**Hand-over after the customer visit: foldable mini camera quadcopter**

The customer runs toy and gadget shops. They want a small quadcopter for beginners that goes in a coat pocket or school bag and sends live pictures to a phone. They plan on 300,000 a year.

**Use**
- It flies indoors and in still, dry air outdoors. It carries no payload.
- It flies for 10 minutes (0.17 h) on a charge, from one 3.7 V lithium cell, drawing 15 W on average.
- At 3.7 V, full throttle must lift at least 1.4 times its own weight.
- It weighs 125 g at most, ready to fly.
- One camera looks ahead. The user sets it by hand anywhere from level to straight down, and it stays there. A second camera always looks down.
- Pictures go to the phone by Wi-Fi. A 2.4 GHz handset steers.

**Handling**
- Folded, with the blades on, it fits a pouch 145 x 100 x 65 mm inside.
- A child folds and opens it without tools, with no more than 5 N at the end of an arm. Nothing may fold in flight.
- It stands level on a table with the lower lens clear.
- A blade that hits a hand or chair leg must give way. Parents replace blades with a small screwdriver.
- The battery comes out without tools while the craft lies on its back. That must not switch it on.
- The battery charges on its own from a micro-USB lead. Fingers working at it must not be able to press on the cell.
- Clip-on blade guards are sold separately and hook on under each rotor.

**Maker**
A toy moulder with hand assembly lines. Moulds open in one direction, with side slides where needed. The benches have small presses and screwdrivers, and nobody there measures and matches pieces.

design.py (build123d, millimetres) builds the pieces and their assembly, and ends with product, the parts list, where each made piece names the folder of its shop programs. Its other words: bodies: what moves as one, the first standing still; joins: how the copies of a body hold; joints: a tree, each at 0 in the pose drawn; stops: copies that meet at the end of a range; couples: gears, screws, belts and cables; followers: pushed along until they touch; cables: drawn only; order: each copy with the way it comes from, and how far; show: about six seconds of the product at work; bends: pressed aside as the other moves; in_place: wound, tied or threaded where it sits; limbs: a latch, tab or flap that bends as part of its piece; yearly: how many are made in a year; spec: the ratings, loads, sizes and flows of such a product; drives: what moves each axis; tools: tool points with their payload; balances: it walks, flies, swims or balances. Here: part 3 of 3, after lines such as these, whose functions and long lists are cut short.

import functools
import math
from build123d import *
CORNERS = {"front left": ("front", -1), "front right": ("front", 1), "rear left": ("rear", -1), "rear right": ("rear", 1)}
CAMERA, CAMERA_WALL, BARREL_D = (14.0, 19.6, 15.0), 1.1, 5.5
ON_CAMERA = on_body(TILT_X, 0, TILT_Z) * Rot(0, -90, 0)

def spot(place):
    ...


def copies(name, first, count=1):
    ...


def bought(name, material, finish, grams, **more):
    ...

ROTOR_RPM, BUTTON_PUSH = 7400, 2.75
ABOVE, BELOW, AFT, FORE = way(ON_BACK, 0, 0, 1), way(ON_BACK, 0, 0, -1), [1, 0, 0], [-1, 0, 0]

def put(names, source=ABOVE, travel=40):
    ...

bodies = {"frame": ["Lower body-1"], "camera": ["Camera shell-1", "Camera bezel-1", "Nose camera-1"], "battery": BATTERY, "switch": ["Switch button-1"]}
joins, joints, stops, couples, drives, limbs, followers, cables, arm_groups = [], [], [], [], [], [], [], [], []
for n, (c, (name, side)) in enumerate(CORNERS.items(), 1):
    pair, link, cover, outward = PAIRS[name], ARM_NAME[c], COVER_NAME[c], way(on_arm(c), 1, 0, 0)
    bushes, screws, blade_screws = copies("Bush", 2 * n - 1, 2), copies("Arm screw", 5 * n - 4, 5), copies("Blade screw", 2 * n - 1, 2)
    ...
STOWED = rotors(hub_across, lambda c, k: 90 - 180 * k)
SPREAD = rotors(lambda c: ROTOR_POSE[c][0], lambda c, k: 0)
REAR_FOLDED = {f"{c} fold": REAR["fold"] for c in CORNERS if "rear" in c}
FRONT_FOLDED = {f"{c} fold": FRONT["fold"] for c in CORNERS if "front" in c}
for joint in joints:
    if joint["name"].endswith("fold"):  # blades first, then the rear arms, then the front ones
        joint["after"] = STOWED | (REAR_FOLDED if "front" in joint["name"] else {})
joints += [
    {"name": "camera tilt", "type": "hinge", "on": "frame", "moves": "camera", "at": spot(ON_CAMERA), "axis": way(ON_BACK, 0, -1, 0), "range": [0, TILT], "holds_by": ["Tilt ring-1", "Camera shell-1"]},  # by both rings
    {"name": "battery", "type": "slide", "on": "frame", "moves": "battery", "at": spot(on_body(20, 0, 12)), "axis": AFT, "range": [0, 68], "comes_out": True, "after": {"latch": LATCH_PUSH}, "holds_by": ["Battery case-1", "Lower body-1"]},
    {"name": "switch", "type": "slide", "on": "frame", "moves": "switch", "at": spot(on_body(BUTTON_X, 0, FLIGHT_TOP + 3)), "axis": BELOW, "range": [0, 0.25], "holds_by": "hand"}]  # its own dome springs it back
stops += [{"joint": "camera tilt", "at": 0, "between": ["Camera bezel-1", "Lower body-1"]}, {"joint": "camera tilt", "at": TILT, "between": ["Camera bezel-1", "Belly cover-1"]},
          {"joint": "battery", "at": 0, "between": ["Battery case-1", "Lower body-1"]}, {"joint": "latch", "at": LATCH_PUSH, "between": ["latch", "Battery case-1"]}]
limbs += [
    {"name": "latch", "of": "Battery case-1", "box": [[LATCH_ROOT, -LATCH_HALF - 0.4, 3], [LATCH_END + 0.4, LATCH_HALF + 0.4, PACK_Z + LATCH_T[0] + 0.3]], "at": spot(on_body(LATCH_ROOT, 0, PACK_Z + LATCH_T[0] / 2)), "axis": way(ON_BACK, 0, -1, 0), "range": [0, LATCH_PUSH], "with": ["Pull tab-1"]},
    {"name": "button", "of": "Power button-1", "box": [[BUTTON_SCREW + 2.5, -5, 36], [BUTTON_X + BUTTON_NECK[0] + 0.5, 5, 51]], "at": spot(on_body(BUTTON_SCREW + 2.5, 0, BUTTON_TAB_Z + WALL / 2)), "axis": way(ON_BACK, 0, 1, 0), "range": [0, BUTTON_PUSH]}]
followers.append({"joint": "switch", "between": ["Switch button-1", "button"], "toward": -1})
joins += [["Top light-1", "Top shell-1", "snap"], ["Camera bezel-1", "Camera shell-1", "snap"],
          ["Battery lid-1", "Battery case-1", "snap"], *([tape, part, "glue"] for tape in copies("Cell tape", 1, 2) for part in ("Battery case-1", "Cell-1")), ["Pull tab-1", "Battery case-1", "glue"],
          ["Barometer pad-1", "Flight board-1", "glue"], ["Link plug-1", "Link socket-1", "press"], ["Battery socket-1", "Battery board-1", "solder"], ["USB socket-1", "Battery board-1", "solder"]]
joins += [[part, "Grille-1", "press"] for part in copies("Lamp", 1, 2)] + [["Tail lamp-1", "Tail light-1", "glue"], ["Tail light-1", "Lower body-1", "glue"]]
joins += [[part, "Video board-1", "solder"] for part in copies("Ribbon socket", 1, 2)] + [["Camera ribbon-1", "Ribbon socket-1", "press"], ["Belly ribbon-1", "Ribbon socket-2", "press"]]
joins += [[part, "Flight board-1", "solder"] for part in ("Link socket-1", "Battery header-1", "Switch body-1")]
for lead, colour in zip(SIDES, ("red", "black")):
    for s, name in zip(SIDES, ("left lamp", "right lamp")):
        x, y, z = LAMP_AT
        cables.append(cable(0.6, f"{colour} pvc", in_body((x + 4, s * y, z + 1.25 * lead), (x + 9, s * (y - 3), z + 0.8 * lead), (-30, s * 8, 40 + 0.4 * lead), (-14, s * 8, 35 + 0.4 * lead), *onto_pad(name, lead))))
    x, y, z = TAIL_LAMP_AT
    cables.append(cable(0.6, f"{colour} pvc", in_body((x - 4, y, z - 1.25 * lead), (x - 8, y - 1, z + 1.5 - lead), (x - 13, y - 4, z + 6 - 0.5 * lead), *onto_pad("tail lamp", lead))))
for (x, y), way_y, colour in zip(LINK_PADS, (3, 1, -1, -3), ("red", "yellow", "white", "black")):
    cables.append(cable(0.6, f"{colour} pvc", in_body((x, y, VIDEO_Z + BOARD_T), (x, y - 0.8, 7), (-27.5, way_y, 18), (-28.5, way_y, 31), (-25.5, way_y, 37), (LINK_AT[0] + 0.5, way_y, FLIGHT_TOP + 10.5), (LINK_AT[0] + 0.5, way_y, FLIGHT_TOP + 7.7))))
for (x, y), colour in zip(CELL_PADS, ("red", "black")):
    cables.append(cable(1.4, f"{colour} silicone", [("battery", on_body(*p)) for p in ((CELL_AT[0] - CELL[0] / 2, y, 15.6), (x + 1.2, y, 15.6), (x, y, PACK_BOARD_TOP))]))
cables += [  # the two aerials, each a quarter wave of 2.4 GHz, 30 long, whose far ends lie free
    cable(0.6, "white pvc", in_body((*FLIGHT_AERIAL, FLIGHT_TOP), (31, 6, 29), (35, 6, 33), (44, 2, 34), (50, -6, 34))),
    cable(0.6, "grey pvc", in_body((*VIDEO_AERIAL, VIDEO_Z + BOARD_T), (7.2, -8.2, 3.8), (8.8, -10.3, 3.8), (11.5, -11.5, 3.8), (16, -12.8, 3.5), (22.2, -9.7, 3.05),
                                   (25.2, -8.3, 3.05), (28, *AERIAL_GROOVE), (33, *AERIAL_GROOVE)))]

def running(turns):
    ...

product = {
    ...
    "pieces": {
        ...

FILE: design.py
        **{name: {"bought": f"TAPPING 1.4x{length}", "finish": "nickel"} for name, length in (("Arm screw", 4), ("Board screw", 4), ("Cover screw", 4), ("Button screw", 4), ("Shell screw", 6), ("Cheek screw", 6), ("Hinge screw", 10))},
        "Blade screw": bought("wafer-head tapping screw 1.4 x 3.5", "steel", "blackened steel", 0.05, threads=[{"male": True, "d": 1.4, "pitch": -0.45, "from": [0, 0, 0], "to": [0, 0, -3.5]}]),
    },
    "bodies": bodies, "joins": joins, "joints": joints, "stops": stops, "couples": couples, "drives": drives, "limbs": limbs, "followers": followers, "cables": cables,
    "bends": [["Camera ribbon-1", "Camera shell-1"], ["Camera ribbon-1", "Nose camera-1"]],
    "balances": True,
    "tools": [{"on": "Nose camera-1", "at": spot(ON_CAMERA * Pos(0, 0, CAMERA[0] / 2)), "payload_kg": 0}],
    "order": [  # leads are laid with their parts; those of motors and lamps are soldered in before the top shell goes on
        *arm_groups,
        {"group": "flight board", "steps": [{"put": ["Flight board-1"]}, put("Link socket-1", ABOVE, 6), put(["Switch body-1", "Switch button-1"], ABOVE, 6), put("Battery header-1", BELOW, 6), put("Barometer pad-1", ABOVE, 6)]},
        {"group": "nose", "steps": [{"put": ["Grille-1"]}, put(copies("Lamp", 1, 2), AFT, 8)]},
        {"group": "tail", "steps": [{"put": ["Tail light-1"]}, put("Tail lamp-1", FORE, 8)]},
        {"group": "top", "steps": [{"put": ["Top shell-1"]}, put("Top light-1", ABOVE, 12), put("Power button-1", BELOW), put("Button screw-1", BELOW)]},
        {"group": "lens", "steps": [{"put": ["Camera bezel-1"]}, put("Nose camera-1", AFT, 6)]},
        {"group": "camera", "steps": [{"put": ["Camera shell-1"]}, put("@lens", FORE, 14), {"put": copies("Tilt ring", 1, 2), "in_place": "opened"}]},
        {"group": "video board", "steps": [{"put": ["Video board-1"]}, put(copies("Ribbon socket", 1, 2), ABOVE, 5)]},
        {"group": "belly", "steps": [{"put": ["Belly cover-1"]}, put("@video board", ABOVE, 20), {"put": ["Belly ribbon-1"], "in_place": "threaded"}, put("Belly camera-1", ABOVE, 20), put("@camera", ABOVE, 25), {"put": ["Camera ribbon-1"], "in_place": "threaded"}]},
        {"group": "battery board", "steps": [{"put": ["Battery board-1"]}, put(["Battery socket-1", "USB socket-1"], ABOVE, 5)]},
        {"group": "battery", "steps": [{"put": ["Battery case-1"]}, put(copies("Cell tape", 1, 2), ABOVE, 12), put("Cell-1", ABOVE, 12), put("@battery board", ABOVE, 8), put("Battery lid-1", ABOVE, 8), put("Pull tab-1", BELOW, 5)]},
        {"put": ["Lower body-1"]}, put("@belly", BELOW), put([*copies("Cheek screw", 1, 2), "Cover screw-1"], BELOW, 20),
        *(put(f"@{c}", ABOVE, 55) for c in reversed(CORNERS)),
        put("@flight board", ABOVE, 35), put(copies("Board screw", 1, 4), ABOVE, 25), put("@nose", ABOVE, 15), put("@tail", ABOVE, 15), put("Link plug-1", ABOVE, 20),
        put("@top"), put(copies("Hinge screw", 1, 4) + copies("Shell screw", 1, 4), BELOW, 15), put("@battery", AFT, 70)],
    "show": [
        {"move": STOWED, "seconds": 0.5}, {"move": REAR_FOLDED, "seconds": 0.7}, {"move": FRONT_FOLDED, "seconds": 0.7},
        {"move": dict.fromkeys(FRONT_FOLDED, 0), "seconds": 0.7}, {"move": dict.fromkeys(REAR_FOLDED, 0), "seconds": 0.7},
        {"move": {"button": BUTTON_PUSH}, "light": True, "seconds": 0.2}, {"move": {"button": 0, "camera tilt": 70}, "seconds": 0.6},
        {"move": SPREAD | running(1), "seconds": 0.8}, {"move": running(9), "seconds": 2.5, "steady": True}],
    "spec": {"grams": 100, "volts": 3.7, "watts": 15, "run_hours": 0.17},
}
